**Background**

Waiters open some twenty bottles a shift, standing at the table, with one hand on the bottle. They need a waiter's corkscrew: a folding pocket tool that cuts the foil, draws the cork by leverage against the bottle's rim, and lifts crown caps. It is sold to restaurants and as a gift, so it should look good and feel warm in the hand.

**Goals**

- Draw a tight cork that needs 400 N with no more than 140 N at the hand, taken 20 mm from the handle's free end.
- Lift the cork at least 40 mm by leverage. The rest may be eased out by hand.
- The worm stays square to the handle while it is twisted in. The blade stays open in use and shut in the pocket. Neither needs a catch to be released.
- A 600 N pull leaves no lasting bend.
- Service life: 15,000 bottles.

**Constraints**

- Bottles: 18.5 mm bore (EN 12726), neck 27 to 30 mm outside; corks 24 mm across and 38 to 49 mm long.
- Crown caps: 32 mm over the skirt, 6 mm high.
- Folded size for an apron pocket: at most 135 x 40 x 16 mm. Mass: at most 100 g.
- Wet hands, wine and a damp cloth; no dishwasher.
- 100,000 a year, at a works cost of no more than €4.00 each.
- The maker is a cutlery works with machining, heat treatment, presses and a die shop, laser cutting, welding, grinding, wire forming, cold heading, polishing and a small wood shop. It buys in castings, plastic mouldings, plating, leather goods and standard hardware.

# The design

### What a tight cork asks of the hand

The handle is a lever. Its fulcrum is a rivet at the head, held up by a step on the rim; the cork pulls at the worm's pivot and the hand lifts near the tail. I put the worm's pivot 30.4 mm from the head rivet. The hand acts 98 mm from it, so a 400 N cork takes 400 × 30.4 / 98 = 124 N. The step then carries 400 − 124 = 276 N, but I size both steps for the full 400 N.

### Forty millimetres of lift

I keep the line from head rivet to worm pivot within 30° of level. Beyond that the hand pulls too much along the handle.

| Option | At the brief's limits | Result |
|---|---|---|
| One lever, one step | 40 mm of lift needs a 40 mm arm. On a 135 mm tool the hand is at 110 mm: 400 × 40 / 110 = 145 N | Over 140 N |
| One rigid lever with two ledges | A first ledge that reaches 3 mm over a 27 mm neck stays 10.5 mm from the bottle's axis; the cork needs 12 mm | Blocks the second stroke |
| Lever with a joint halfway | The second step's load passes through another rivet, and the loose end has to be steered | Rejected |
| Two levers nested on one rivet | Each step is one piece from rim to rivet; costs a return spring | Chosen |

The steps lie about 38 and 60 mm from the head rivet. With the worm fully in, its pivot stands about 24 mm above the rim. On the second step, with the lever leaning, the head rivet stands about 58 mm above it. Raising the handle adds 30.4 × sin 30° = 15 mm, so the lift is 58 + 15 − 24 = 49 mm.

The thumb pushes a loop on the short lever. The lever swings 13°, which carries its step 8.6 mm toward the bottle. When the handle is lowered, a torsion spring of 0.7 mm wire swings the step back out of the cork's way.

### Two levers and a worm in one pocket

Both levers are channels of 1 mm sheet, 13.9 mm wide like the handle. A short channel wrapped round a full-width long one would add sheet and 0.4 mm of play on each side, 16.7 mm in all. So the long lever's arms step inward and pass inside the short one.

The folded worm, 9 mm over its coil, runs through the channels, which are 11.9 mm wide inside. Beside them it would take the folded width from 34 to 43 mm, over the limit.

The front edge of the short lever's back is hollowed to a 16 mm radius and hooks under a crown cap.

### Ears that turn but stay on

The long lever should stay where it is put, while the short one must turn freely or its light spring can't return it. Wave washers in 0.7 mm gaps drag on the long lever's eyes only. The short lever's ears turn on 4 mm collars, one on the head rivet and one on a washer. Above each collar a cone widens to 4.8 mm and overlaps the 4.2 mm ear hole by 0.3 mm all round, so the ears can't spread off.

With 400 N on the ears, the 3 mm rivet bends by 200 N × 2.65 mm / 2.65 mm³ = 200 MPa. The brief's 600 N makes it 300 MPa; quarter-hard 304 wire yields at about 515 MPa.

### One spring for worm and blade

Two separate springs would need two blanks and more rivets. Cost decides for one blank with two leaves, riveted through its middle.

- The front leaf presses on the worm's square tang. The corner lifts it 0.7 mm on top of 0.5 mm of preload, and it then drops on the tang's square end and holds the worm at 90°.
- The rear leaf does the same for the blade, with a lift of about 0.6 mm. Its tail also stops the open blade at 140°.

Nothing locks, so a finger folds either one.

### The worm's crank

The shank starts on the coil's axis and cranks out to the wire, which runs up to 3.6 mm off that axis. At 400 N a 3 mm wire bends by 400 × 3.6 / 2.65 = 543 MPa, and more inside the bend. That calls for hardened 420.

### A slot that must stay open

Two 1.2 mm liners stand 2.5 mm apart. Plain rivets would squeeze them together where the slot is empty, so they go only through the spring and the head spacer. The worm's pivot, the blade's stop and the blade's pivot are shouldered rivets.

Mahogany scales give the warm feel. Steel ones would weigh over ten times as much and break the 100 g limit. The rear scale pin passes through the hollow knife rivet, so doming it can't jam the blade.

### Pieces and processes

At 100,000 a year dies and heading tools pay. Cast levers would need fettling and drilling one by one, so cost decides for folded sheet.

| Piece | Material | Process | What it asks of the shape |
|---|---|---|---|
| Liners (2) | 420 stainless | pierced, blanked, tumbled, brushed | webs round holes, round corners |
| Backspring | 420 | blanked, drilled in one jig, hardened to 48 HRC, leaves ground to 2.4 mm | long tapered leaves, radii at their roots |
| Head spacer | 430 | pierced and blanked | one thickness |
| Long and short lever | 420, hardened | blanked, joggled, folded; grip engraved, as our dies can't coin it | 1.5 mm inside radius at the fold, holes clear of bends |
| Worm | 420 | upset, cranked, coiled soft; tang milled and reamed; hardened, tang faces and point ground | one wire size; the groove must come in the wire |
| Foil knife | 420 | blanked, reamed, nail groove cut, hardened to 53 HRC, bevel ground | a blunt land behind the edge |
| Frame (4), shoulder (2), knife and head rivets | 304 | headed from wire, set at assembly | small heads, ductile metal |
| Washer | 430 | headed, web pierced out | no undercut |
| Scales (2) | mahogany | routed, drilled, sanded, varnished | flat underside, pins away from the ends |
| Scale pins (2) | C260 brass | headed, domed at assembly | 3 mm heads |
| Return spring | 301 | one run of the wire former | one bend radius |
| Wave washers (2) | 301 | bought, DIN 137 M3 | 0.7 mm gap |

### Order of assembly

1. Lay backspring and spacer between the liners and set the frame rivets while the spring is slack.
2. Press worm and knife in against their leaves until the holes line up; set the shoulder and knife rivets.
3. Glue on the scales, then fit and dome the pins.
4. Hold the return spring and wave washers on a slave pin. Nest the levers and slide them over the head.
5. Push the slave pin out with the head rivet and spin its tenon over the washer.

### Check against the brief

- **Hand force, 140 N:** met by calculation, 124 N at most with the hand square to the handle. Pulled straight up at the top of a stroke, a full 400 N would take about 141 N, just over the limit, but by then much of the cork is out and it pulls less. How much less must be measured on tight corks.
- **Lift, 40 mm:** met by calculation, about 49 mm with the worm fully in. With a 38 mm cork the user stops a turn early and has 49 − 9.3 = 39.7 mm, a shade under 40 mm but more than the cork's length, so the cork is right out by then.
- **Folded size:** met, 122.6 x 34 x 13.9 mm against 135 x 40 x 16 mm.
- **Mass, 100 g:** met by calculation, 90 g.
- **600 N without a lasting bend:** not met by calculation in the long lever, and narrow in the worm; both are to be tested. I estimate 1,200 to 1,400 MPa in one small corner of each long-lever arm, against a yield of about 1,200, and 1,290 against 1,400 in the worm's crank. The arms must be made deeper at that corner, or the corner rounder, until the estimate stays below the yield; this may cost some of the short lever's swing. The model below still has the weak arms, and the long lever can't be released for its dies until they are changed.
- **Worm and blade hold their places:** to be tested. Estimates are 3 to 4.5 N at the worm's point and 3.7 to 5.6 N at the blade's tip.
- **15,000 bottles:** to be tested. Leaf strain is estimated at 0.44 to 0.66%, depending on how stiffly the root is held; the first hardened springs must be checked for a set. At 400 N the long lever's corner and the worm's crank still see 800 MPa or more, so their fatigue life has to be worked out too.
- **Bottle necks:** to be tested. The second ledge is about 7.5 mm deep and a 27 mm neck's wall only 4.25 mm, so it can be pushed in until it rubs the cork. I accept that for a ledge that is easy to place, provided the tests show that the cork still rises freely.
- **Crown caps:** to be tested.
- **Wet use:** to be tested. The steels are stainless; the wood relies on its varnish.
- **€4.00:** not costed; material, work and tooling must be added up before the dies are ordered. Folded levers, a single two-leaf spring and headed rivets serve it.

design.py (build123d, millimetres) builds the pieces and their assembly, and ends with product, the parts list, where each made piece names the folder of its shop programs. Its other words: bodies: what moves as one, the first standing still; joins: how the copies of a body hold; joints: a tree, each at 0 in the pose drawn; after: joints that move first; holds_by: the pair that keeps a setting, or hand, or load; flexible: thin and springy; stops: copies that meet at the end of a range; followers: pushed along until they touch; springs: their two ends; order: each copy with the way it comes from, and how far; show: about six seconds of the product at work; set: formed after fitting; limbs: a latch, tab or flap that bends as part of its piece; yearly: how many are made in a year; spec: the ratings, loads, sizes and flows of such a product.

FILE: design.py
"""Outlines are lists of corners (x, y, radius). The head rivet stands at x = y = 0, the tail lies
toward +x and the handle's back toward +y. In the pieces, z = 0 is the handle's middle plane."""
from math import acos, asin, atan2, cos, degrees, hypot, radians, sin, tan

from build123d import *


# The stack, from the middle plane outward
SLOT = 2.5  # the spacer, and the backspring where it is riveted
TANG_T = SLOT - 0.1  # all that moves in the slot is ground to this: both tangs and both leaves
LINER_T = 1.2
SCALE_T = 4.5
SHEET = 1.0  # both levers
PLAY = 0.1
CORE = SLOT / 2 + LINER_T
MID = CORE + SCALE_T  # half the thickness over scales and levers
WAVE_BORE, WAVE_D, WAVE_T, WAVE_GAP = 3.2, 7, 0.5, 0.7  # DIN 137 M3 wave washers give the long lever its drag
EYE_Z = CORE + WAVE_GAP  # inner face of the long lever's eyes
HEAD_GRIP = EYE_Z + SHEET  # the head rivet's flange and shoulder hold the eyes at this
EAR_Z = HEAD_GRIP + PLAY  # inner face of the short lever's ears, which turn free
WALL_Z = MID - SHEET  # inner face of both channels
ARM_Z = (EYE_Z + WALL_Z) / 2  # inner face of the long lever's arms; the short lever's walls guide them


def polar(centre, angle, along, across=0.0):
    """The point that lies along a direction from centre, and across it to the left."""
    c, s = cos(radians(angle)), sin(radians(angle))
    return centre[0] + along * c - across * s, centre[1] + along * s + across * c


# Rivets and pins
HEAD = (0, 0)
HEAD_RIVET_D, HEAD_TENON_D = 3.0, 2.0
HEAD_FLANGE_D, HEAD_DOME_D, HEAD_DOME_H = 4.8, 2.8, 0.6  # the flange and a washer of its shape lie sunk in the ears, and keep them from spreading
HEAD_COLLAR_D = 4.0  # under the flange and the washer's rim: it bears on the eye, and the ear turns on it
SINK = 0.5  # depth of the 90 degree heads that lie flush in the liners, and of the ears' countersinks
RIVET_D = 3.0  # as set: swollen to fill its holes
PIVOT_D, PIVOT_TENON_D = 2.5, 2.0  # the shoulder takes the blow, so the slot stays open
BUSH_D, BUSH_TENON_D = 3.3, 2.8  # the knife's hollow steel rivet, round the rear pin
PIVOT_PLAY = 0.05  # of these two in the upper liner and in the reamed tangs
PIN_D, PIN_HEAD_D, PIN_DOME_H = 2.0, 3.0, 0.4  # the head's rim lies sunk in the wood by its dome's height
WORM_PIVOT = (30, -4.9)
STOP_RIVET = (95.5, 2.5)  # the shut blade rests on it
SPACER_RIVETS = [(20.5, 0.7), (38, 11.5)]
SPRING_RIVETS = [(63.5, 6.2), (77.5, 6.4)]
RIVETS, SHOULDER_RIVETS = [*SPACER_RIVETS, *SPRING_RIVETS], [WORM_PIVOT, STOP_RIVET]
FRONT_PIN, KNIFE_PIVOT = (47, 8.8), (106.8, -0.7)
PINS = [FRONT_PIN, KNIFE_PIVOT]

# Handle
NOSE = [(-4.8, -4, 4.5), (-4.8, 7.3, 9), (11.5, 13, 60)]
BACK = [(49, 19.3, 100), (81, 10.4, 60), (94, 10.7, 5), (108, 4.5, 55)]
TAIL = (119.5, -7.5, 1.1)
BELLY = [(98.5, -5.5, 40), (78.5, 4.8, 38), (57, 0.7, 35)]
LUG = [(36, 0.7, 3), (33.5, -9, 3.5), (27, -9, 4), (20.5, -4, 5)]  # carries the worm
HANDLE = [*NOSE, *BACK, TAIL, *BELLY, *LUG]
SCALE_FRONT = [(28, 18.5, 0), (33, 8.5, 22), (45.5, -1, 0)]
SCALE_ROUND, SCALE_BEVEL, SCALE_BEVEL_ANGLE = 4.0, 2.0, 30

# Worm, along x from its pivot, for the cork of an 18.5 mm wine neck
WIRE, COIL_R, PITCH, WORM_TILT = 3.0, 3.0, 9.3, -2
FLUTE_R, FLUTE_DEPTH = 0.6, 0.25  # the groove along the outside of the coil
UPSET_D, UPSET_L = 4.7, 4.8  # the tang is the wire's upset end; its flats are milled instead of pressed
TANG_W, TANG_R, TANG_L = 4.4, 0.5, 9.5  # square, with round corners; the flats run on until the shank is clear of the liners
CRANK_AT, CRANK_R, CRANK_LEG = 12.7, 3.0, 3.8  # the shank cranks out to the coil
COIL_AT, COIL_TURNS = 23.3, 4.6
POINT_TURNS, POINT_R = 0.5, 0.1  # the needle tapers along the helix
WORM_SWING, WORM_SHUT = 135, -0.5  # from stop to stop

# Foil knife; the tang is laid out along the tail's belly
TAIL_SLOPE = -5.5
KNIFE_SWING = 140
KNIFE_FLAT, KNIFE_CAM, CAM_R, KNIFE_HEEL, HEEL_RELIEF = 2.75, 2.9, 0.6, 5, 0.6
SHOULDER_AT, SHOULDER_H, SHOULDER_HOOK, SHOULDER_R = 2.8, 1.1, 15, 0.25
RICASSO_L, RICASSO_SLOPE = 5, -12  # the blunt land behind the edge
SPINE = [(103, 6.5, 20), (93.5, 12, 20), (77, 17, 60), (64, 18.4, 13)]
EDGE_TIP, EDGE_R = (57, 12.4), 65  # hollow edge
TEETH, TOOTH_PITCH, TOOTH_R, TOOTH_DEPTH, BEVEL_ANGLE = 14, 2.4, 2.4, 0.5, 30
NICK_AT, NICK_ANGLE, NICK_L, NICK_DEPTH = (77, 14.4), -13, 13.6, 0.7
NICK_R = (NICK_L**2 / 4 + NICK_DEPTH**2) / (2 * NICK_DEPTH)


def on_tang(along, across, turned=0):
    """A point of the knife's tang, as it lies on the leaf when the knife is opened by turned."""
    return polar(KNIFE_PIVOT, TAIL_SLOPE + turned, along, across)


def tang_corner(turned, way):
    """Where a flat of the tang meets the cam between the two flats."""
    half = radians(KNIFE_SWING / 2)
    return on_tang(way * (KNIFE_CAM - KNIFE_FLAT * cos(half)) / sin(half), -KNIFE_FLAT, turned)


def shoulder(height, turned=0, gap=0.0):
    """The root and the tip of the shoulder that stops the open blade. It is undercut, so a cut draws the leaf in."""
    return [(*on_tang(SHOULDER_AT - gap - h * tan(radians(SHOULDER_HOOK)), -KNIFE_FLAT - h, turned), SHOULDER_R) for h in (0, height)]


KNIFE = [
    *[(*polar(STOP_RIVET, RICASSO_SLOPE, along, PIVOT_D / 2), r) for along, r in ((-RICASSO_L / 2, 0), (RICASSO_L / 2, 1.5))],
    (*on_tang(-KNIFE_HEEL, HEEL_RELIEF - KNIFE_FLAT), 1.5), (*on_tang(0, -KNIFE_FLAT), 0),
    (*tang_corner(0, 1), CAM_R), (*tang_corner(KNIFE_SWING, -1), CAM_R), *shoulder(SHOULDER_H, KNIFE_SWING),
    *SPINE, (*EDGE_TIP, 0),
]
EDGE_HEEL = KNIFE[0][:2]

# Backspring: two tapered leaves, laid out as they lie on the tangs and blanked PRELOAD further in
PRELOAD, LEAF_W = 0.5, 3.0
WORM_LEAF_ROOT, KNIFE_LEAF_ROOT = (58, 2.8), (82, 4)  # where they flare into the anchor
GRIPPED = (SPRING_RIVETS[0][0] - RIVET_D, SPRING_RIVETS[1][0] + RIVET_D)  # only this length is left as thick as the slot
WORM_LEAF = [
    (44, 0.7, 12), (*polar(WORM_PIVOT, WORM_TILT, 4, TANG_W / 2), 4), (*polar(WORM_PIVOT, WORM_TILT, -3, TANG_W / 2), 0.5),
    *[(*polar(WORM_PIVOT, WORM_TILT, along, TANG_W / 2 + LEAF_W), 1.5) for along in (-3, 2)], (35.8, 0.1, 4), (43.5, 3.5, 14),
]
ANCHOR = [(58, 5, 8), (62, 10.2, 2.5), (72, 10.7, 20), (79.5, 9.7, 2.5), (82, 6.1, 5)]
KNIFE_LEAF = [
    (86.5, 4.3, 20), (*on_tang(-8.3, -KNIFE_FLAT), 12), *shoulder(SHOULDER_H + 2 * PLAY, gap=PLAY / 2),
    (117, -5.9, 0.4), (*polar(TAIL, TAIL_SLOPE, -2.2), 0.5), BELLY[0],
]


def unsprung(leaf, root, pivot):
    """A leaf's corners, turned about its root until it reaches PRELOAD into the tang on this pivot."""
    turn = degrees(PRELOAD / abs(pivot[0] - root[0]))
    return [(*polar(root, turn, x - root[0], y - root[1]), r) for x, y, r in leaf]


SPRING = [*unsprung(WORM_LEAF, WORM_LEAF_ROOT, WORM_PIVOT), *ANCHOR, *unsprung(KNIFE_LEAF, KNIFE_LEAF_ROOT, KNIFE_PIVOT), *BELLY[1:]]

# Head spacer: closes the back, leaves room for the return spring at the head, and its nose stops the worm
SPACER_ROOM = [
    (6.5, 20, 0), (6.5, 0.5, 4), (17, -3.6, 3), (21, -3.6, 4),
    (*polar(WORM_PIVOT, WORM_TILT - WORM_SWING, 5.2, -WIRE / 2 - PLAY / 2), 0.8),
    (*polar(WORM_PIVOT, WORM_TILT - WORM_SWING, 3.5, -WIRE / 2 - PLAY / 2), 0.8),
    (25.3, 2, 2), (41, 5.5, 2), (45, 11, 2), (55, 11, 1.5), (55, 20, 0),
]

# Levers: a side's outline runs from the front end of its fold round to the rear end.
# The rear ends are the two steps, which sit on the rim of a wine neck, 27 to 30 outside and 18.5 in the bore.
BEND_R = 1.5
LEVER_BACK = -12.4
FOLD_Y, FOLD_Z = LEVER_BACK + SHEET + BEND_R, MID - SHEET - BEND_R  # axis of the fold
EYE_HOLE, EAR_HOLE = HEAD_RIVET_D + 2 * PLAY, HEAD_COLLAR_D + 2 * PLAY
EAR_SINK_D = EAR_HOLE + 2 * SINK
ARM_SEAT = (16, -4.4)  # the return spring's hook lies under the arms from here on
SHORT_SIDE = [(14, FOLD_Y, 0), (14.2, -3.8, 3), (-4.8, -7.1, 5), (-4.8, 5.2, 5), (9, 2.8, 20), (38.2, 2.8, 1.2), (35.6, FOLD_Y, 0)]
SHORT_BACK, SHORT_JOGGLES = (12.4, 35.4), [(6.5, EAR_Z), (11, WALL_Z)]  # x and the inner face's z at each bend
CAP_R = 16  # the hook fits the 32 mm skirt of a 26 mm crown cap
LONG_SIDE = [(44.2, FOLD_Y, 0), (40.3, -4, 1), (37, -2.1, 8), (ARM_SEAT[0] + 6, ARM_SEAT[1], 10), (-4, ARM_SEAT[1], 4), (-4, 4.4, 3.8), (12, 2.7, 20),
             (37.2, 2.7, 2), (39.7, 1.5, 3), (44.5, -0.6, 12), (60, -0.3, 1), (58.6, -7.7, 0.8), (63, FOLD_Y, 0)]
LONG_BACK, LONG_JOGGLES = (45, 66), [(8, EYE_Z), (12.5, ARM_Z), (37.8, ARM_Z), (39.8, WALL_Z)]
TONGUE_W = 8
TONGUE_Y = LEVER_BACK + SHEET / 2
TONGUE = [(SHORT_BACK[1], TONGUE_Y, 0), (36.5, TONGUE_Y, BEND_R + SHEET / 2), (41, -17.7, BEND_R + SHEET / 2),
          (43.6, TONGUE_Y + SHEET, BEND_R + SHEET / 2), (47.5, TONGUE_Y + SHEET, 0)]
STEP_SWING, LEVER_SWING, LEVER_SHUT = 13, 268, -0.8  # from stop to stop

# Return spring: a torsion spring round the head rivet, in the slot, that draws the first step back out of the cork's way
RETURN_WIRE, RETURN_R, RETURN_PITCH, RETURN_BEND_R, RETURN_FREE = 0.7, 2.1, 0.75, 1.5, 16
RETURN_HOOK = (ARM_SEAT[0], ARM_SEAT[1] - RETURN_WIRE / 2)
RETURN_REACH = WALL_Z - 2 * PLAY  # the hook doubles back into a bar under both arms, caught between the short lever's walls
RETURN_TIP = (RETURN_HOOK[0] + 2 * RETURN_BEND_R, RETURN_HOOK[1], RETURN_REACH)
RETURN_FOOT_Y = LEVER_BACK + SHEET + RETURN_WIRE / 2
RETURN_LEG = [(15, -4.2), (16.5, RETURN_FOOT_Y), (21.5, RETURN_FOOT_Y)]  # it swings between the cap notch and the bar

# Diamond grip; engraved after stamping, as the shop's dies can't coin it
DIAMOND, GROOVE_W, GROOVE_DEPTH = (1.4, 2.0), 0.3, 0.15
GRIP_Y, GRIP_Z = FOLD_Y + 0.2, FOLD_Z - 0.2  # the fields end short of the fold
SHORT_GRIP = [(15.1, GRIP_Y, 1), (15.1, -5.9, 2), (12.5, -3.9, 1), (12.5, 1.8, 1), (36.3, 1.8, 1), (34.2, GRIP_Y, 1.2)]
LONG_GRIP = [(45.2, GRIP_Y, 0.6), (40.6, -2.9, 1.5), (40.9, -0.5, 1), (45.5, -1.6, 10), (58.6, -1.3, 0.6), (57.6, -8, 0.8), (61, GRIP_Y, 0.3)]
SHORT_BACK_GRIP, LONG_BACK_GRIP = [[(a, -GRIP_Z, 1), (a, GRIP_Z, 1), (b, GRIP_Z, 1), (b, -GRIP_Z, 1)] for a, b in ((14.1, 33.7), (46.2, 64))]
ARROW_X = 24.9
ARROW = [(ARROW_X + x, y, 0) for x, y in [(0, -1.5), (3.6, -4.6), (1.1, -4.6), (1.1, -7.7), (-1.1, -7.7), (-1.1, -4.6), (-3.6, -4.6)]]
SIDE_PLANE, BACK_PLANE = Plane.XY.offset(MID), Plane.XZ.offset(-LEVER_BACK)


def outline(corners):
    """A sketch with these rounded corners."""
    with BuildSketch(mode=Mode.PRIVATE) as sketch:
        Polygon(*[c[:2] for c in corners], align=None)
        for x, y, r in corners:
            if r:
                fillet(sketch.vertices().sort_by_distance((x, y, 0))[0], r)
    face = sketch.face()
    return face if face.normal_at().Z > 0 else -face


def line_through(corners):
    """An open line with these rounded corners."""
    with BuildLine(mode=Mode.PRIVATE) as line:
        FilletPolyline(*[c[:2] for c in corners], radius=[c[2] for c in corners[1:-1]])
    return line.wire()


def strip(corners):
    """The section of lever sheet that is bent along this middle line."""
    with BuildSketch(mode=Mode.PRIVATE) as sketch:
        trace(line_through(corners), line_width=SHEET)
    return sketch.sketch


def liner_rivets(side):
    """Place, hole and head of each rivet in the upper (1) or the lower (-1) liner; the tenons are set in the lower one."""
    pivot, bush, play = (PIVOT_D, BUSH_D, PIVOT_PLAY) if side > 0 else (PIVOT_TENON_D, BUSH_TENON_D, 0)
    shanks = [*[(p, RIVET_D, 0) for p in RIVETS], *[(p, pivot, play) for p in SHOULDER_RIVETS], (KNIFE_PIVOT, bush, play)]
    return [(p, d + play, d + 2 * SINK) for p, d, play in shanks]


def liner(side):
    with BuildPart() as plate:
        with BuildSketch(Plane.XY.offset(SLOT / 2)):
            add(outline(HANDLE))
            for centre, d in ((HEAD, HEAD_RIVET_D), (FRONT_PIN, PIN_D)):
                with Locations(centre):
                    Circle((d + PLAY) / 2, mode=Mode.SUBTRACT)
        extrude(amount=LINER_T)
        for centre, hole, head in liner_rivets(side):
            with Locations((*centre, CORE)):
                CounterSinkHole(hole / 2, head / 2, counter_sink_angle=90)
    return plate.part


def make_upper_liner():
    return liner(1)


def make_lower_liner():
    return mirror(liner(-1), Plane.XY)


def make_backspring():
    with BuildPart() as spring:
        with BuildSketch():
            add(outline(SPRING))
            with Locations(*SPRING_RIVETS):
                Circle(RIVET_D / 2, mode=Mode.SUBTRACT)
        extrude(amount=SLOT / 2, both=True)
        with BuildSketch(Plane.XY.offset(TANG_T / 2), Plane.XY.offset(-SLOT / 2)):
            for x, end in zip(GRIPPED, (Align.MAX, Align.MIN)):
                with Locations((x, 0)):
                    Rectangle(40, 30, align=(end, Align.CENTER))
        extrude(amount=(SLOT - TANG_T) / 2, mode=Mode.SUBTRACT)
    return spring.part


def make_head_spacer():
    with BuildPart() as spacer:
        with BuildSketch():
            add(outline(HANDLE))
            add(outline(SPACER_ROOM), mode=Mode.INTERSECT)
            with Locations(*SPACER_RIVETS):
                Circle(RIVET_D / 2, mode=Mode.SUBTRACT)
        extrude(amount=SLOT / 2, both=True)
    return spacer.part


def scale_edges():
    """The scale's back and belly, each as a line that runs out past both its ends."""
    past_tail = [(TAIL[0] + (TAIL[0] - x) / 2, TAIL[1] + (TAIL[1] - y) / 2, 0) for x, y, _ in (BACK[-1], BELLY[0])]
    return line_through([NOSE[-1], *BACK, past_tail[0]]), line_through([past_tail[1], *BELLY, LUG[0]])


def scale_outline():
    return (outline(HANDLE) & outline([*SCALE_FRONT, (45.5, -10, 0), (125, -10, 0), (125, 18.5, 0)])).faces()[0]


def square_to(line):
    """The plane square to the start of a line on the scale's top, with x to the line's right."""
    way = line % 0
    return Plane(line @ 0 + (0, 0, MID), x_dir=(way.Y, -way.X, 0), z_dir=-way)


def make_upper_scale():
    with BuildPart() as scale:
        with BuildSketch(Plane.XY.offset(CORE)):
            add(scale_outline())
        extrude(amount=SCALE_T)
        for edge in scale_edges():
            with BuildSketch(square_to(edge)):
                with Locations((SCALE_ROUND, -SCALE_ROUND)):
                    Rectangle(SCALE_ROUND + 0.5, SCALE_ROUND + 0.5, align=(Align.MAX, Align.MIN))
                    Circle(SCALE_ROUND, mode=Mode.SUBTRACT)
            sweep(path=Pos(Z=MID) * edge, mode=Mode.SUBTRACT)
        front, lean = line_through(SCALE_FRONT), tan(radians(SCALE_BEVEL_ANGLE))
        with BuildSketch(square_to(front)):
            Polygon((lean, -SCALE_BEVEL - 1), (lean, 1), (-(SCALE_BEVEL + 1) * lean, 1), align=None)
        sweep(path=Pos(Z=MID) * front, mode=Mode.SUBTRACT)
        with Locations(*[(*p, MID) for p in PINS]):
            CounterSinkHole((PIN_D + PLAY) / 2, PIN_HEAD_D / 2 + PIN_DOME_H, counter_sink_angle=90)
    return scale.part


def make_lower_scale():
    return mirror(make_upper_scale(), Plane.XY)


def worm_crank():
    """The corners of the shank's middle line up to the coil, and the radius of the bend into the coil."""
    out = hypot(COIL_R, CRANK_LEG)
    corners = [Vector(-TANG_W / 2, 0, 0), Vector(CRANK_AT, 0, 0), Vector(COIL_AT, 0, out),
               Vector(COIL_AT, -COIL_R * CRANK_LEG / out, COIL_R**2 / out)]
    bend = (corners[2] - corners[1]).get_angle(corners[3] - corners[2])
    return corners, CRANK_LEG / tan(radians(bend / 2))


def worm_coil(first, last):
    """The coil's middle line between two numbers of turns."""
    start = worm_crank()[0][-1]
    plane = Plane((COIL_AT + first * PITCH, 0, 0), x_dir=Vector(0, start.Y, start.Z).rotate(Axis.X, 360 * first), z_dir=(1, 0, 0))
    return plane * Edge.make_helix(PITCH, PITCH * (last - first), COIL_R)


def across_coil(coil, place):
    """The plane square to the wire, with x away from the worm's axis and y toward its tang."""
    point = coil @ place
    return Plane(point, x_dir=(0, point.Y, point.Z), z_dir=coil % place)


def make_worm():
    (end, crank, corner, start), bend_r = worm_crank()
    coil, point = worm_coil(0.05, COIL_TURNS - POINT_TURNS), worm_coil(COIL_TURNS - POINT_TURNS, COIL_TURNS)
    with BuildPart() as worm:
        with BuildLine(mode=Mode.PRIVATE):
            shank = FilletPolyline(end, crank, corner, start + (start - corner) / 100, radius=[CRANK_R, bend_r]).wire().trim(0, 0.96)
        blend = Edge.make_spline([shank @ 1, coil @ 0], [shank % 1, coil % 0])
        with BuildSketch(Plane.YZ.offset(end.X)):
            Circle(WIRE / 2)
        sweep(path=Wire([*shank.edges(), blend]))
        with BuildSketch(Plane.YZ.offset(end.X)):
            Circle(UPSET_D / 2)
        extrude(amount=UPSET_L)
        with BuildSketch(Plane.XZ):
            with Locations(*[(end.X + TANG_L, side * (TANG_T + WIRE) / 2) for side in (1, -1)]):
                RectangleRounded(2 * TANG_L, WIRE, TANG_R, align=(Align.MAX, Align.CENTER))
        extrude(amount=UPSET_D, both=True, mode=Mode.SUBTRACT)
        with BuildSketch():
            with Locations(end):
                Rectangle(UPSET_L, 2 * UPSET_D, align=(Align.MIN, Align.CENTER))
                RectangleRounded(TANG_L, TANG_W, TANG_R, align=(Align.MIN, Align.CENTER), mode=Mode.SUBTRACT)
            Circle((PIVOT_D + PIVOT_PLAY) / 2)
        extrude(amount=WIRE, both=True, mode=Mode.SUBTRACT)
        with BuildSketch(across_coil(coil, 0)):
            Circle(WIRE / 2)
            with Locations((WIRE / 2 + FLUTE_R - FLUTE_DEPTH, 0)):
                Circle(FLUTE_R, mode=Mode.SUBTRACT)
        sweep(path=Wire([coil.trim(k / 8, (k + 1) / 8) for k in range(8)]), is_frenet=True)
        for k in range(7):
            taper = (WIRE / 2 - POINT_R) * k / 6
            with BuildSketch(across_coil(point, k / 6)):
                with Locations((0, taper)):
                    Circle(WIRE / 2 - taper)
        loft()
    return worm.part


def return_spring_path():
    """The bar's ends, the hook's corners, the coil, and the leg's corners. Hook and leg leave the coil along its tangents."""
    on, off = [degrees(atan2(y, x) + way * acos(RETURN_R / hypot(x, y))) for (x, y), way in ((RETURN_HOOK, 1), (RETURN_LEG[0], -1))]
    height = RETURN_PITCH * (2 + (off - on) / 360)
    coil = Rot(Z=on) * Edge.make_helix(RETURN_PITCH, height, RETURN_R, center=(0, 0, -height / 2))
    bow = RETURN_BEND_R + RETURN_WIRE / 2 - RETURN_REACH
    bar = [Vector(RETURN_TIP), Vector(*RETURN_TIP[:2], bow)]
    hook = [Vector(*RETURN_HOOK, bow), Vector(*RETURN_HOOK, -height / 2), coil @ 0]
    return bar, hook, coil, [coil @ 1, *[Vector(*p, height / 2) for p in RETURN_LEG]]


def make_return_spring():
    bar, hook, coil, leg = return_spring_path()
    with BuildPart() as spring:
        with BuildLine() as path:
            Line(*bar)
            TangentArc(bar[1], hook[0], tangent=(0, 0, -1))
            FilletPolyline(*hook, radius=RETURN_BEND_R)
            add(coil)
            FilletPolyline(*leg, radius=RETURN_BEND_R)
        with BuildSketch(Plane(bar[0])):
            Circle(RETURN_WIRE / 2)
        sweep(path=path.wire())
    return spring.part

def make_wave_washer():
    # Drawn flat; its waves span the whole gap and press the long lever's eye against the head rivet's flange
    with BuildPart() as washer:
        Cylinder(WAVE_D / 2, WAVE_T, align=(Align.CENTER, Align.CENTER, Align.MIN))
        Hole(WAVE_BORE / 2)
    return washer.part

def knife_edge():
    return RadiusArc(EDGE_TIP, EDGE_HEEL, EDGE_R).edge()


def tooth_centres():
    """The middles of the scallops that are ground along the edge."""
    edge = knife_edge()
    spots = [(k + 0.5) * TOOTH_PITCH / edge.length for k in range(TEETH)]
    return [edge @ s + (edge % s).cross(Vector(0, 0, 1)) * (TOOTH_R - TOOTH_DEPTH) for s in spots]


def knife_blank():
    hollow = Face(Wire([knife_edge(), Edge.make_line(EDGE_HEEL, EDGE_TIP)]))
    return (outline(KNIFE) - hollow).face()


def make_foil_knife():
    blank, teeth = knife_blank(), tooth_centres()
    with BuildPart() as knife:
        with BuildSketch():
            add(blank)
            with Locations(KNIFE_PIVOT):
                Circle((BUSH_D + PIVOT_PLAY) / 2, mode=Mode.SUBTRACT)
        extrude(amount=TANG_T / 2, both=True)
        with Locations(*teeth):
            Cone(TOOTH_R + TANG_T / tan(radians(BEVEL_ANGLE)), TOOTH_R, TANG_T, mode=Mode.SUBTRACT)
        nick = Plane((*NICK_AT, TANG_T / 2 + NICK_R - NICK_DEPTH), x_dir=(0, 0, -1), z_dir=(*polar((0, 0), NICK_ANGLE, 1), 0))
        with BuildSketch(nick):
            Polygon((NICK_R, 0), (NICK_R - 1, 1), (NICK_R - 1, -1), align=None)
        revolve(axis=Axis(nick.origin, nick.y_dir), mode=Mode.SUBTRACT)
    return knife.part


def joggled(joggles):
    """The middle line of a lever's side, from its hole out to the channel."""
    line = [(x, z + SHEET / 2, BEND_R + SHEET / 2) for x, z in joggles]
    return [(-10, line[0][1], 0), *line, (70, line[-1][1], 0)]


def lattice(field):
    """The middle lines of the diamonds' grooves, drawn right across a field."""
    box, (dx, dy) = field.bounding_box(), DIAMOND
    rise = box.size.Y / 2 + 1
    count = int((box.size.X / 2 + rise * dx / dy) / dx)
    return [Edge.make_line(box.center() + (k * dx - way * rise * dx / dy, -rise), box.center() + (k * dx + way * rise * dx / dy, rise))
            for way in (1, -1) for k in range(-count, count + 1)]


def grip(border, plain=None):
    """The grooves of a diamond field: its border, the lattice, and the rim of a plain patch."""
    field = outline(border)
    inside, patches = Face(field.outer_wire().offset_2d(-GROOVE_W / 2)), []
    if plain:
        rim = outline(plain).outer_wire()
        inside, patches = inside - Face(rim.offset_2d(GROOVE_W / 2)), [rim.offset_2d(-GROOVE_W / 2)]
    sides = [(line % 0).cross(Vector(0, 0, GROOVE_W / 2)) for line in lattice(field)]
    lands = inside - [Face.extrude(line.translate(-side), 2 * side) for line, side in zip(lattice(field), sides)]
    return Face(field.outer_wire().offset_2d(GROOVE_W / 2), [land.outer_wire() for land in lands.faces() if land.area > 0.03] + patches)


def grooves(side, back):
    """What is cut from both sides and from the back of a lever."""
    upper = Solid.extrude(SIDE_PLANE * side, (0, 0, -GROOVE_DEPTH))
    return upper, upper.mirror(Plane.XY), Solid.extrude(BACK_PLANE * back, (0, GROOVE_DEPTH, 0))


def channel(side, back, joggles, hole):
    """A lever's two joggled sides, folded up from its back."""
    with BuildPart(mode=Mode.PRIVATE) as half:
        with BuildSketch(Plane.XZ):
            add(strip(joggled(joggles)))
        extrude(amount=-LEVER_BACK, both=True)
        extrude(outline(side), amount=MID + 1, mode=Mode.INTERSECT)
        Hole(hole / 2)
        with BuildPart() as fold:
            with BuildSketch(Plane.YZ):
                with Locations((FOLD_Y, FOLD_Z)):
                    Circle(BEND_R + SHEET)
                    Circle(BEND_R, mode=Mode.SUBTRACT)
            extrude(amount=LONG_BACK[1] + 1)
            for k in range(7):
                front, rear = [a[0] + (b - a[0]) * k / 6 for a, b in zip((side[0], side[-1]), back)]
                with BuildSketch(Plane((0, FOLD_Y, FOLD_Z), x_dir=(1, 0, 0), z_dir=(0, -cos(radians(15 * k)), -sin(radians(15 * k))))):
                    with Locations((front, BEND_R / 2)):
                        Rectangle(rear - front, SHEET + BEND_R, align=Align.MIN)
            loft(mode=Mode.INTERSECT)
        with Locations((back[0], LEVER_BACK, 0)):
            Box(back[1] - back[0], SHEET, FOLD_Z, align=Align.MIN)
        mirror(about=Plane.XY)
    return half.part


def hook_hollow():
    """The middle of the arc across the front of the short lever's back."""
    return SHORT_BACK[0] - CAP_R * cos(asin(FOLD_Z / CAP_R))


def make_short_lever():
    with BuildPart() as lever:
        add(channel(SHORT_SIDE, SHORT_BACK, SHORT_JOGGLES, EAR_HOLE))
        with Locations(Plane.XY.offset(EAR_Z + SHEET), Plane.YX.offset(EAR_Z + SHEET)):
            CounterSinkHole(EAR_HOLE / 2, EAR_SINK_D / 2, SHEET, counter_sink_angle=90)
        with BuildSketch(BACK_PLANE):
            with Locations((hook_hollow(), 0)):
                Circle(CAP_R)
        extrude(amount=-SHEET, mode=Mode.SUBTRACT)
        with BuildSketch():
            add(strip(TONGUE))
        extrude(amount=TONGUE_W / 2, both=True)
        add(grooves(grip(SHORT_GRIP, ARROW), grip(SHORT_BACK_GRIP)), mode=Mode.SUBTRACT)
    return lever.part


def make_long_lever():
    with BuildPart() as lever:
        add(channel(LONG_SIDE, LONG_BACK, LONG_JOGGLES, EYE_HOLE))
        add(grooves(grip(LONG_GRIP), grip(LONG_BACK_GRIP)), mode=Mode.SUBTRACT)
    return lever.part


def turned(profile):
    """A round piece from the corners (r, z, radius) of its half section."""
    with BuildPart() as piece:
        with BuildSketch(Plane.XZ):
            add(outline(profile))
        revolve()
    return piece.part


def flush_head(d, side, bore=0):
    """The corners of a head that lies flush in the upper (1) or the lower (-1) liner, in rising order."""
    return [(d / 2, side * (CORE - SINK), 0), (d / 2 + SINK, side * CORE, 0), (bore / 2, side * CORE, 0)][::side]


def shouldered(d, tenon_d, bore=0):
    """The corners of a rivet whose shoulder stands on the lower liner."""
    return [*flush_head(tenon_d, -1, bore), (tenon_d / 2, -SLOT / 2, 0), (d / 2, -SLOT / 2, 0), *flush_head(d, 1, bore)]


def make_frame_rivet():
    return turned([*flush_head(RIVET_D, -1), *flush_head(RIVET_D, 1)])


def make_shoulder_rivet():
    return turned(shouldered(PIVOT_D, PIVOT_TENON_D))


def make_knife_rivet():
    return turned(shouldered(BUSH_D, BUSH_TENON_D, PIN_D + PLAY))


def pin_head(side):
    """The corners of a scale pin's domed head, in rising order."""
    rim = MID - PIN_DOME_H
    return [(PIN_D / 2, side * (rim - (PIN_HEAD_D - PIN_D) / 2), 0), (PIN_HEAD_D / 2, side * rim, 0), (PIN_HEAD_D / 4, side * MID, 2.8), (0, side * MID, 0)][::side]


def make_scale_pin():
    return turned([*pin_head(-1), *pin_head(1)])


def head_dome(side):
    """The corners of the dome on each end of the head rivet, in rising order."""
    base = HEAD_GRIP + SHEET
    return [(HEAD_DOME_D / 2, side * base, 0), (HEAD_DOME_D / 2 - 0.2, side * (base + HEAD_DOME_H), 0.7), (0, side * (base + HEAD_DOME_H), 0)][::side]


# The corners of the washer's outside, from the eye outward: the collar, then a 90 degree cone. The head rivet's flange is the same
FLANGE = [(HEAD_COLLAR_D / 2, 0, 0), (HEAD_COLLAR_D / 2, SHEET - (HEAD_FLANGE_D - HEAD_COLLAR_D) / 2, 0), (HEAD_FLANGE_D / 2, SHEET, 0)]

# From the lower end up: dome, flange, shank, shoulder and tenon. The tenon is spun over the washer, which seats on the shoulder
HEAD_RIVET = [
    *head_dome(-1), *[(r, -HEAD_GRIP - z, 0) for r, z, _ in FLANGE[::-1]], (HEAD_RIVET_D / 2, -HEAD_GRIP, 0),
    (HEAD_RIVET_D / 2, HEAD_GRIP, 0), (HEAD_TENON_D / 2, HEAD_GRIP, 0), (HEAD_TENON_D / 2, HEAD_GRIP + SHEET, 0),
]


def make_head_rivet():
    return turned([*HEAD_RIVET, *head_dome(1)])


def make_washer():
    return turned([(HEAD_TENON_D / 2, 0, 0), *FLANGE, (HEAD_TENON_D / 2, SHEET, 0)])


def at(point, z=0.0, turn=0.0):
    return Location((*point, MID + z), (0, 0, turn))


if __name__ == "__main__":
    rivet, pivot, pin, wave = make_frame_rivet(), make_shoulder_rivet(), make_scale_pin(), make_wave_washer()
    assembly = Compound(children=[
        at(HEAD) * make_lower_liner(),  # Lower liner-1
        at(HEAD) * make_upper_liner(),  # Upper liner-1
        at(HEAD) * make_backspring(),  # Backspring-1
        at(HEAD) * make_head_spacer(),  # Head spacer-1
        at(HEAD) * make_lower_scale(),  # Lower scale-1
        at(HEAD) * make_upper_scale(),  # Upper scale-1
        *[at(p) * rivet for p in RIVETS],  # Frame rivet
        *[at(p) * pivot for p in SHOULDER_RIVETS],  # Shoulder rivet
        at(KNIFE_PIVOT) * make_knife_rivet(),  # Knife rivet-1
        *[at(p) * pin for p in PINS],  # Scale pin
        at(WORM_PIVOT, turn=WORM_TILT) * make_worm(),  # Worm-1
        at(HEAD) * make_foil_knife(),  # Foil knife-1
        *[at(HEAD, z) * wave for z in (-CORE - WAVE_T, CORE)],  # Wave washer
        at(HEAD) * make_long_lever(),  # Long lever-1
        at(HEAD) * make_short_lever(),  # Short lever-1
        at(HEAD) * make_head_rivet(),  # Head rivet-1
        at(HEAD, HEAD_GRIP) * make_washer(),  # Washer-1
        at(HEAD) * make_return_spring(),  # Return spring-1
    ])

UP, DOWN = [0, 0, 1], [0, 0, -1]
CORK_PULL = 400  # newtons
FRAME_RIVETS = [f"Frame rivet-{k + 1}" for k in range(len(RIVETS))]
PIVOTS = ["Shoulder rivet-1", "Shoulder rivet-2", "Knife rivet-1"]
SCALE_PINS = ["Scale pin-1", "Scale pin-2"]
product = {
    "name": "Two-step waiter's corkscrew",
    "yearly": 100000,
    "pieces": {
        "Lower liner": {"folder": "lower_liner", "material": "stainless steel 420", "finish": "stainless steel"},
        "Upper liner": {"folder": "upper_liner", "material": "stainless steel 420", "finish": "stainless steel"},
        "Backspring": {"folder": "backspring", "material": "stainless steel 420", "finish": "stainless steel"},
        "Head spacer": {"folder": "head_spacer", "material": "stainless steel 430", "finish": "stainless steel"},
        "Lower scale": {"folder": "lower_scale", "material": "mahogany", "finish": "mahogany"},
        "Upper scale": {"folder": "upper_scale", "material": "mahogany", "finish": "mahogany"},
        "Frame rivet": {"folder": "frame_rivet", "material": "stainless steel 304", "finish": "stainless steel", "set": True},
        "Shoulder rivet": {"folder": "shoulder_rivet", "material": "stainless steel 304", "finish": "stainless steel", "set": True},
        "Knife rivet": {"folder": "knife_rivet", "material": "stainless steel 304", "finish": "stainless steel", "set": True},
        "Scale pin": {"folder": "scale_pin", "material": "brass C260", "finish": "brass", "set": True},
        "Worm": {"folder": "worm", "material": "stainless steel 420", "finish": "stainless steel"},
        "Washer": {"folder": "washer", "material": "stainless steel 430", "finish": "stainless steel"},
        "Foil knife": {"folder": "foil_knife", "material": "stainless steel 420", "finish": "stainless steel"},
        "Long lever": {"folder": "long_lever", "material": "stainless steel 420", "finish": "stainless steel"},
        "Short lever": {"folder": "short_lever", "material": "stainless steel 420", "finish": "stainless steel"},
        "Head rivet": {"folder": "head_rivet", "material": "stainless steel 304", "finish": "stainless steel", "set": True},
        "Return spring": {"folder": "return_spring", "material": "stainless spring steel 301", "finish": "stainless steel", "flexible": True},
        "Wave washer": {"bought": "DIN137 M3", "material": "stainless spring steel 301", "finish": "stainless steel"},
    },
    "bodies": {"handle": ["Lower liner-1"], "worm": ["Worm-1"], "knife": ["Foil knife-1"], "long lever": ["Long lever-1"], "short lever": ["Short lever-1"]},
    "joins": [
        *[[name, "Lower liner-1", "stake"] for name in FRAME_RIVETS + PIVOTS],
        ["Head rivet-1", "Washer-1", "stake"],
        *[[name, "Lower scale-1", "stake"] for name in SCALE_PINS],
        ["Lower scale-1", "Lower liner-1", "glue"], ["Upper scale-1", "Upper liner-1", "glue"],
    ],
    "joints": [
        {"name": "lever", "type": "hinge", "on": "handle", "moves": "long lever", "at": [*HEAD, MID], "axis": DOWN, "range": [LEVER_SHUT, LEVER_SWING],
         "holds_by": ["Wave washer-2", "Long lever-1"]},
        {"name": "step", "type": "hinge", "on": "long lever", "moves": "short lever", "at": [*HEAD, MID], "axis": UP, "range": [0, STEP_SWING],
         "after": {"lever": 90}},
        {"name": "worm", "type": "hinge", "on": "handle", "moves": "worm", "at": [*WORM_PIVOT, MID], "axis": DOWN, "range": [WORM_SHUT, WORM_SWING],
         "after": {"lever": 180}, "holds_by": ["worm leaf", "Worm-1"]},
        {"name": "knife", "type": "hinge", "on": "handle", "moves": "knife", "at": [*KNIFE_PIVOT, MID], "axis": DOWN, "range": [0, KNIFE_SWING],
         "holds_by": ["knife leaf", "Foil knife-1"]},
    ],
    "limbs": [
        {"name": "worm leaf", "of": "Backspring-1", "box": [[25, -5, -SLOT], [WORM_LEAF_ROOT[0], 6, SLOT]], "at": [*WORM_LEAF_ROOT, 0], "axis": DOWN, "range": [0, 2.6]},
        {"name": "knife leaf", "of": "Backspring-1", "box": [[KNIFE_LEAF_ROOT[0], -9, -SLOT], [120, 7, SLOT]], "at": [*KNIFE_LEAF_ROOT, 0], "axis": DOWN, "range": [0, 2.6]},
    ],
    "springs": [{"copy": "Return spring-1", "from": ["long lever", [*RETURN_TIP[:2], MID + RETURN_REACH]],
                 "to": ["short lever", [*RETURN_LEG[-1], MID + RETURN_PITCH * 0.75]]}],
    "followers": [
        {"joint": "worm leaf", "between": ["worm leaf", "Worm-1"], "toward": -1},
        {"joint": "knife leaf", "between": ["knife leaf", "Foil knife-1"], "toward": -1},
    ],
    "stops": [
        {"joint": "lever", "at": LEVER_SHUT, "between": ["Long lever-1", "Worm-1"]},
        {"joint": "lever", "at": LEVER_SWING, "between": ["Short lever-1", "Upper liner-1"]},
        {"joint": "step", "at": 0, "between": ["Short lever-1", "Long lever-1"]},
        {"joint": "step", "at": STEP_SWING, "between": ["Short lever-1", "Long lever-1"]},
        {"joint": "worm", "at": WORM_SHUT, "between": ["Worm-1", "knife leaf"]},
        {"joint": "worm", "at": WORM_SWING, "between": ["Worm-1", "Head spacer-1"]},
        {"joint": "knife", "at": 0, "between": ["Foil knife-1", "Shoulder rivet-2"]},
        {"joint": "knife", "at": KNIFE_SWING, "between": ["Foil knife-1", "knife leaf"]},
    ],
    # The backspring is riveted while it is slack. Worm and knife are then pressed in against their leaves until the holes line up.
    # Return spring and wave washers wait on a slave pin; the arms' joggles ride up onto the washers, and the rivet's tenon pushes the pin out.
    "order": [
        {"put": ["Lower liner-1"]},
        {"put": ["Backspring-1", "Head spacer-1"], "from": UP, "travel": 10},
        {"put": ["Upper liner-1"], "from": UP, "travel": 15},
        {"put": FRAME_RIVETS, "from": UP, "travel": 15},
        {"put": ["Worm-1"], "from": [0, -1, 0], "travel": 20},
        {"put": ["Foil knife-1"], "from": [0, 1, 0], "travel": 25},
        {"put": PIVOTS, "from": UP, "travel": 15},
        {"put": ["Lower scale-1"], "from": DOWN, "travel": 10},
        {"put": ["Upper scale-1"], "from": UP, "travel": 10},
        {"put": SCALE_PINS, "from": UP, "travel": 25},
        {"put": ["Return spring-1"], "from": [0, -1, 0], "travel": 20},
        {"put": ["Wave washer-1"], "from": DOWN, "travel": 10},
        {"put": ["Wave washer-2"], "from": UP, "travel": 10},
        {"group": "levers", "steps": [{"put": ["Short lever-1"]}, {"put": ["Long lever-1"], "from": [1, 0, 0], "travel": 60}]},
        {"put": ["@levers"], "from": [-1, 0, 0], "travel": 75},
        {"put": ["Washer-1"], "from": UP, "travel": 10},
        {"put": ["Head rivet-1"], "from": DOWN, "travel": 20},
    ],
    "show": [
        {"move": {"knife": KNIFE_SWING}, "seconds": 0.8},
        {"move": {"knife": 0, "lever": 150}, "seconds": 1},
        {"move": {"worm": 90}, "seconds": 0.7},
        {"move": {"worm": 75, "lever": 63, "step": STEP_SWING}, "seconds": 0.8},
        {"move": {"worm": 114, "lever": 101}, "seconds": 1},
        {"move": {"worm": 73, "lever": 55, "step": 0}, "seconds": 0.8},
        {"move": {"worm": 120, "lever": 102}, "seconds": 1},
    ],
    "spec": {
        "size": [123, None, 2 * MID],
        "grams": 90,
        "loads": [
            {"on": "Worm-1", "newtons": CORK_PULL, "way": [*polar((0, 0), WORM_TILT, 1), 0], "at": [*polar(WORM_PIVOT, WORM_TILT, 45), MID]},
            {"on": "Short lever-1", "newtons": CORK_PULL, "way": [-1, 0, 0], "at": [37.5, 0, MID]},
            {"on": "Long lever-1", "newtons": CORK_PULL, "way": [-1, 0, 0], "at": [59.5, -2, MID]},
        ],
    },
}
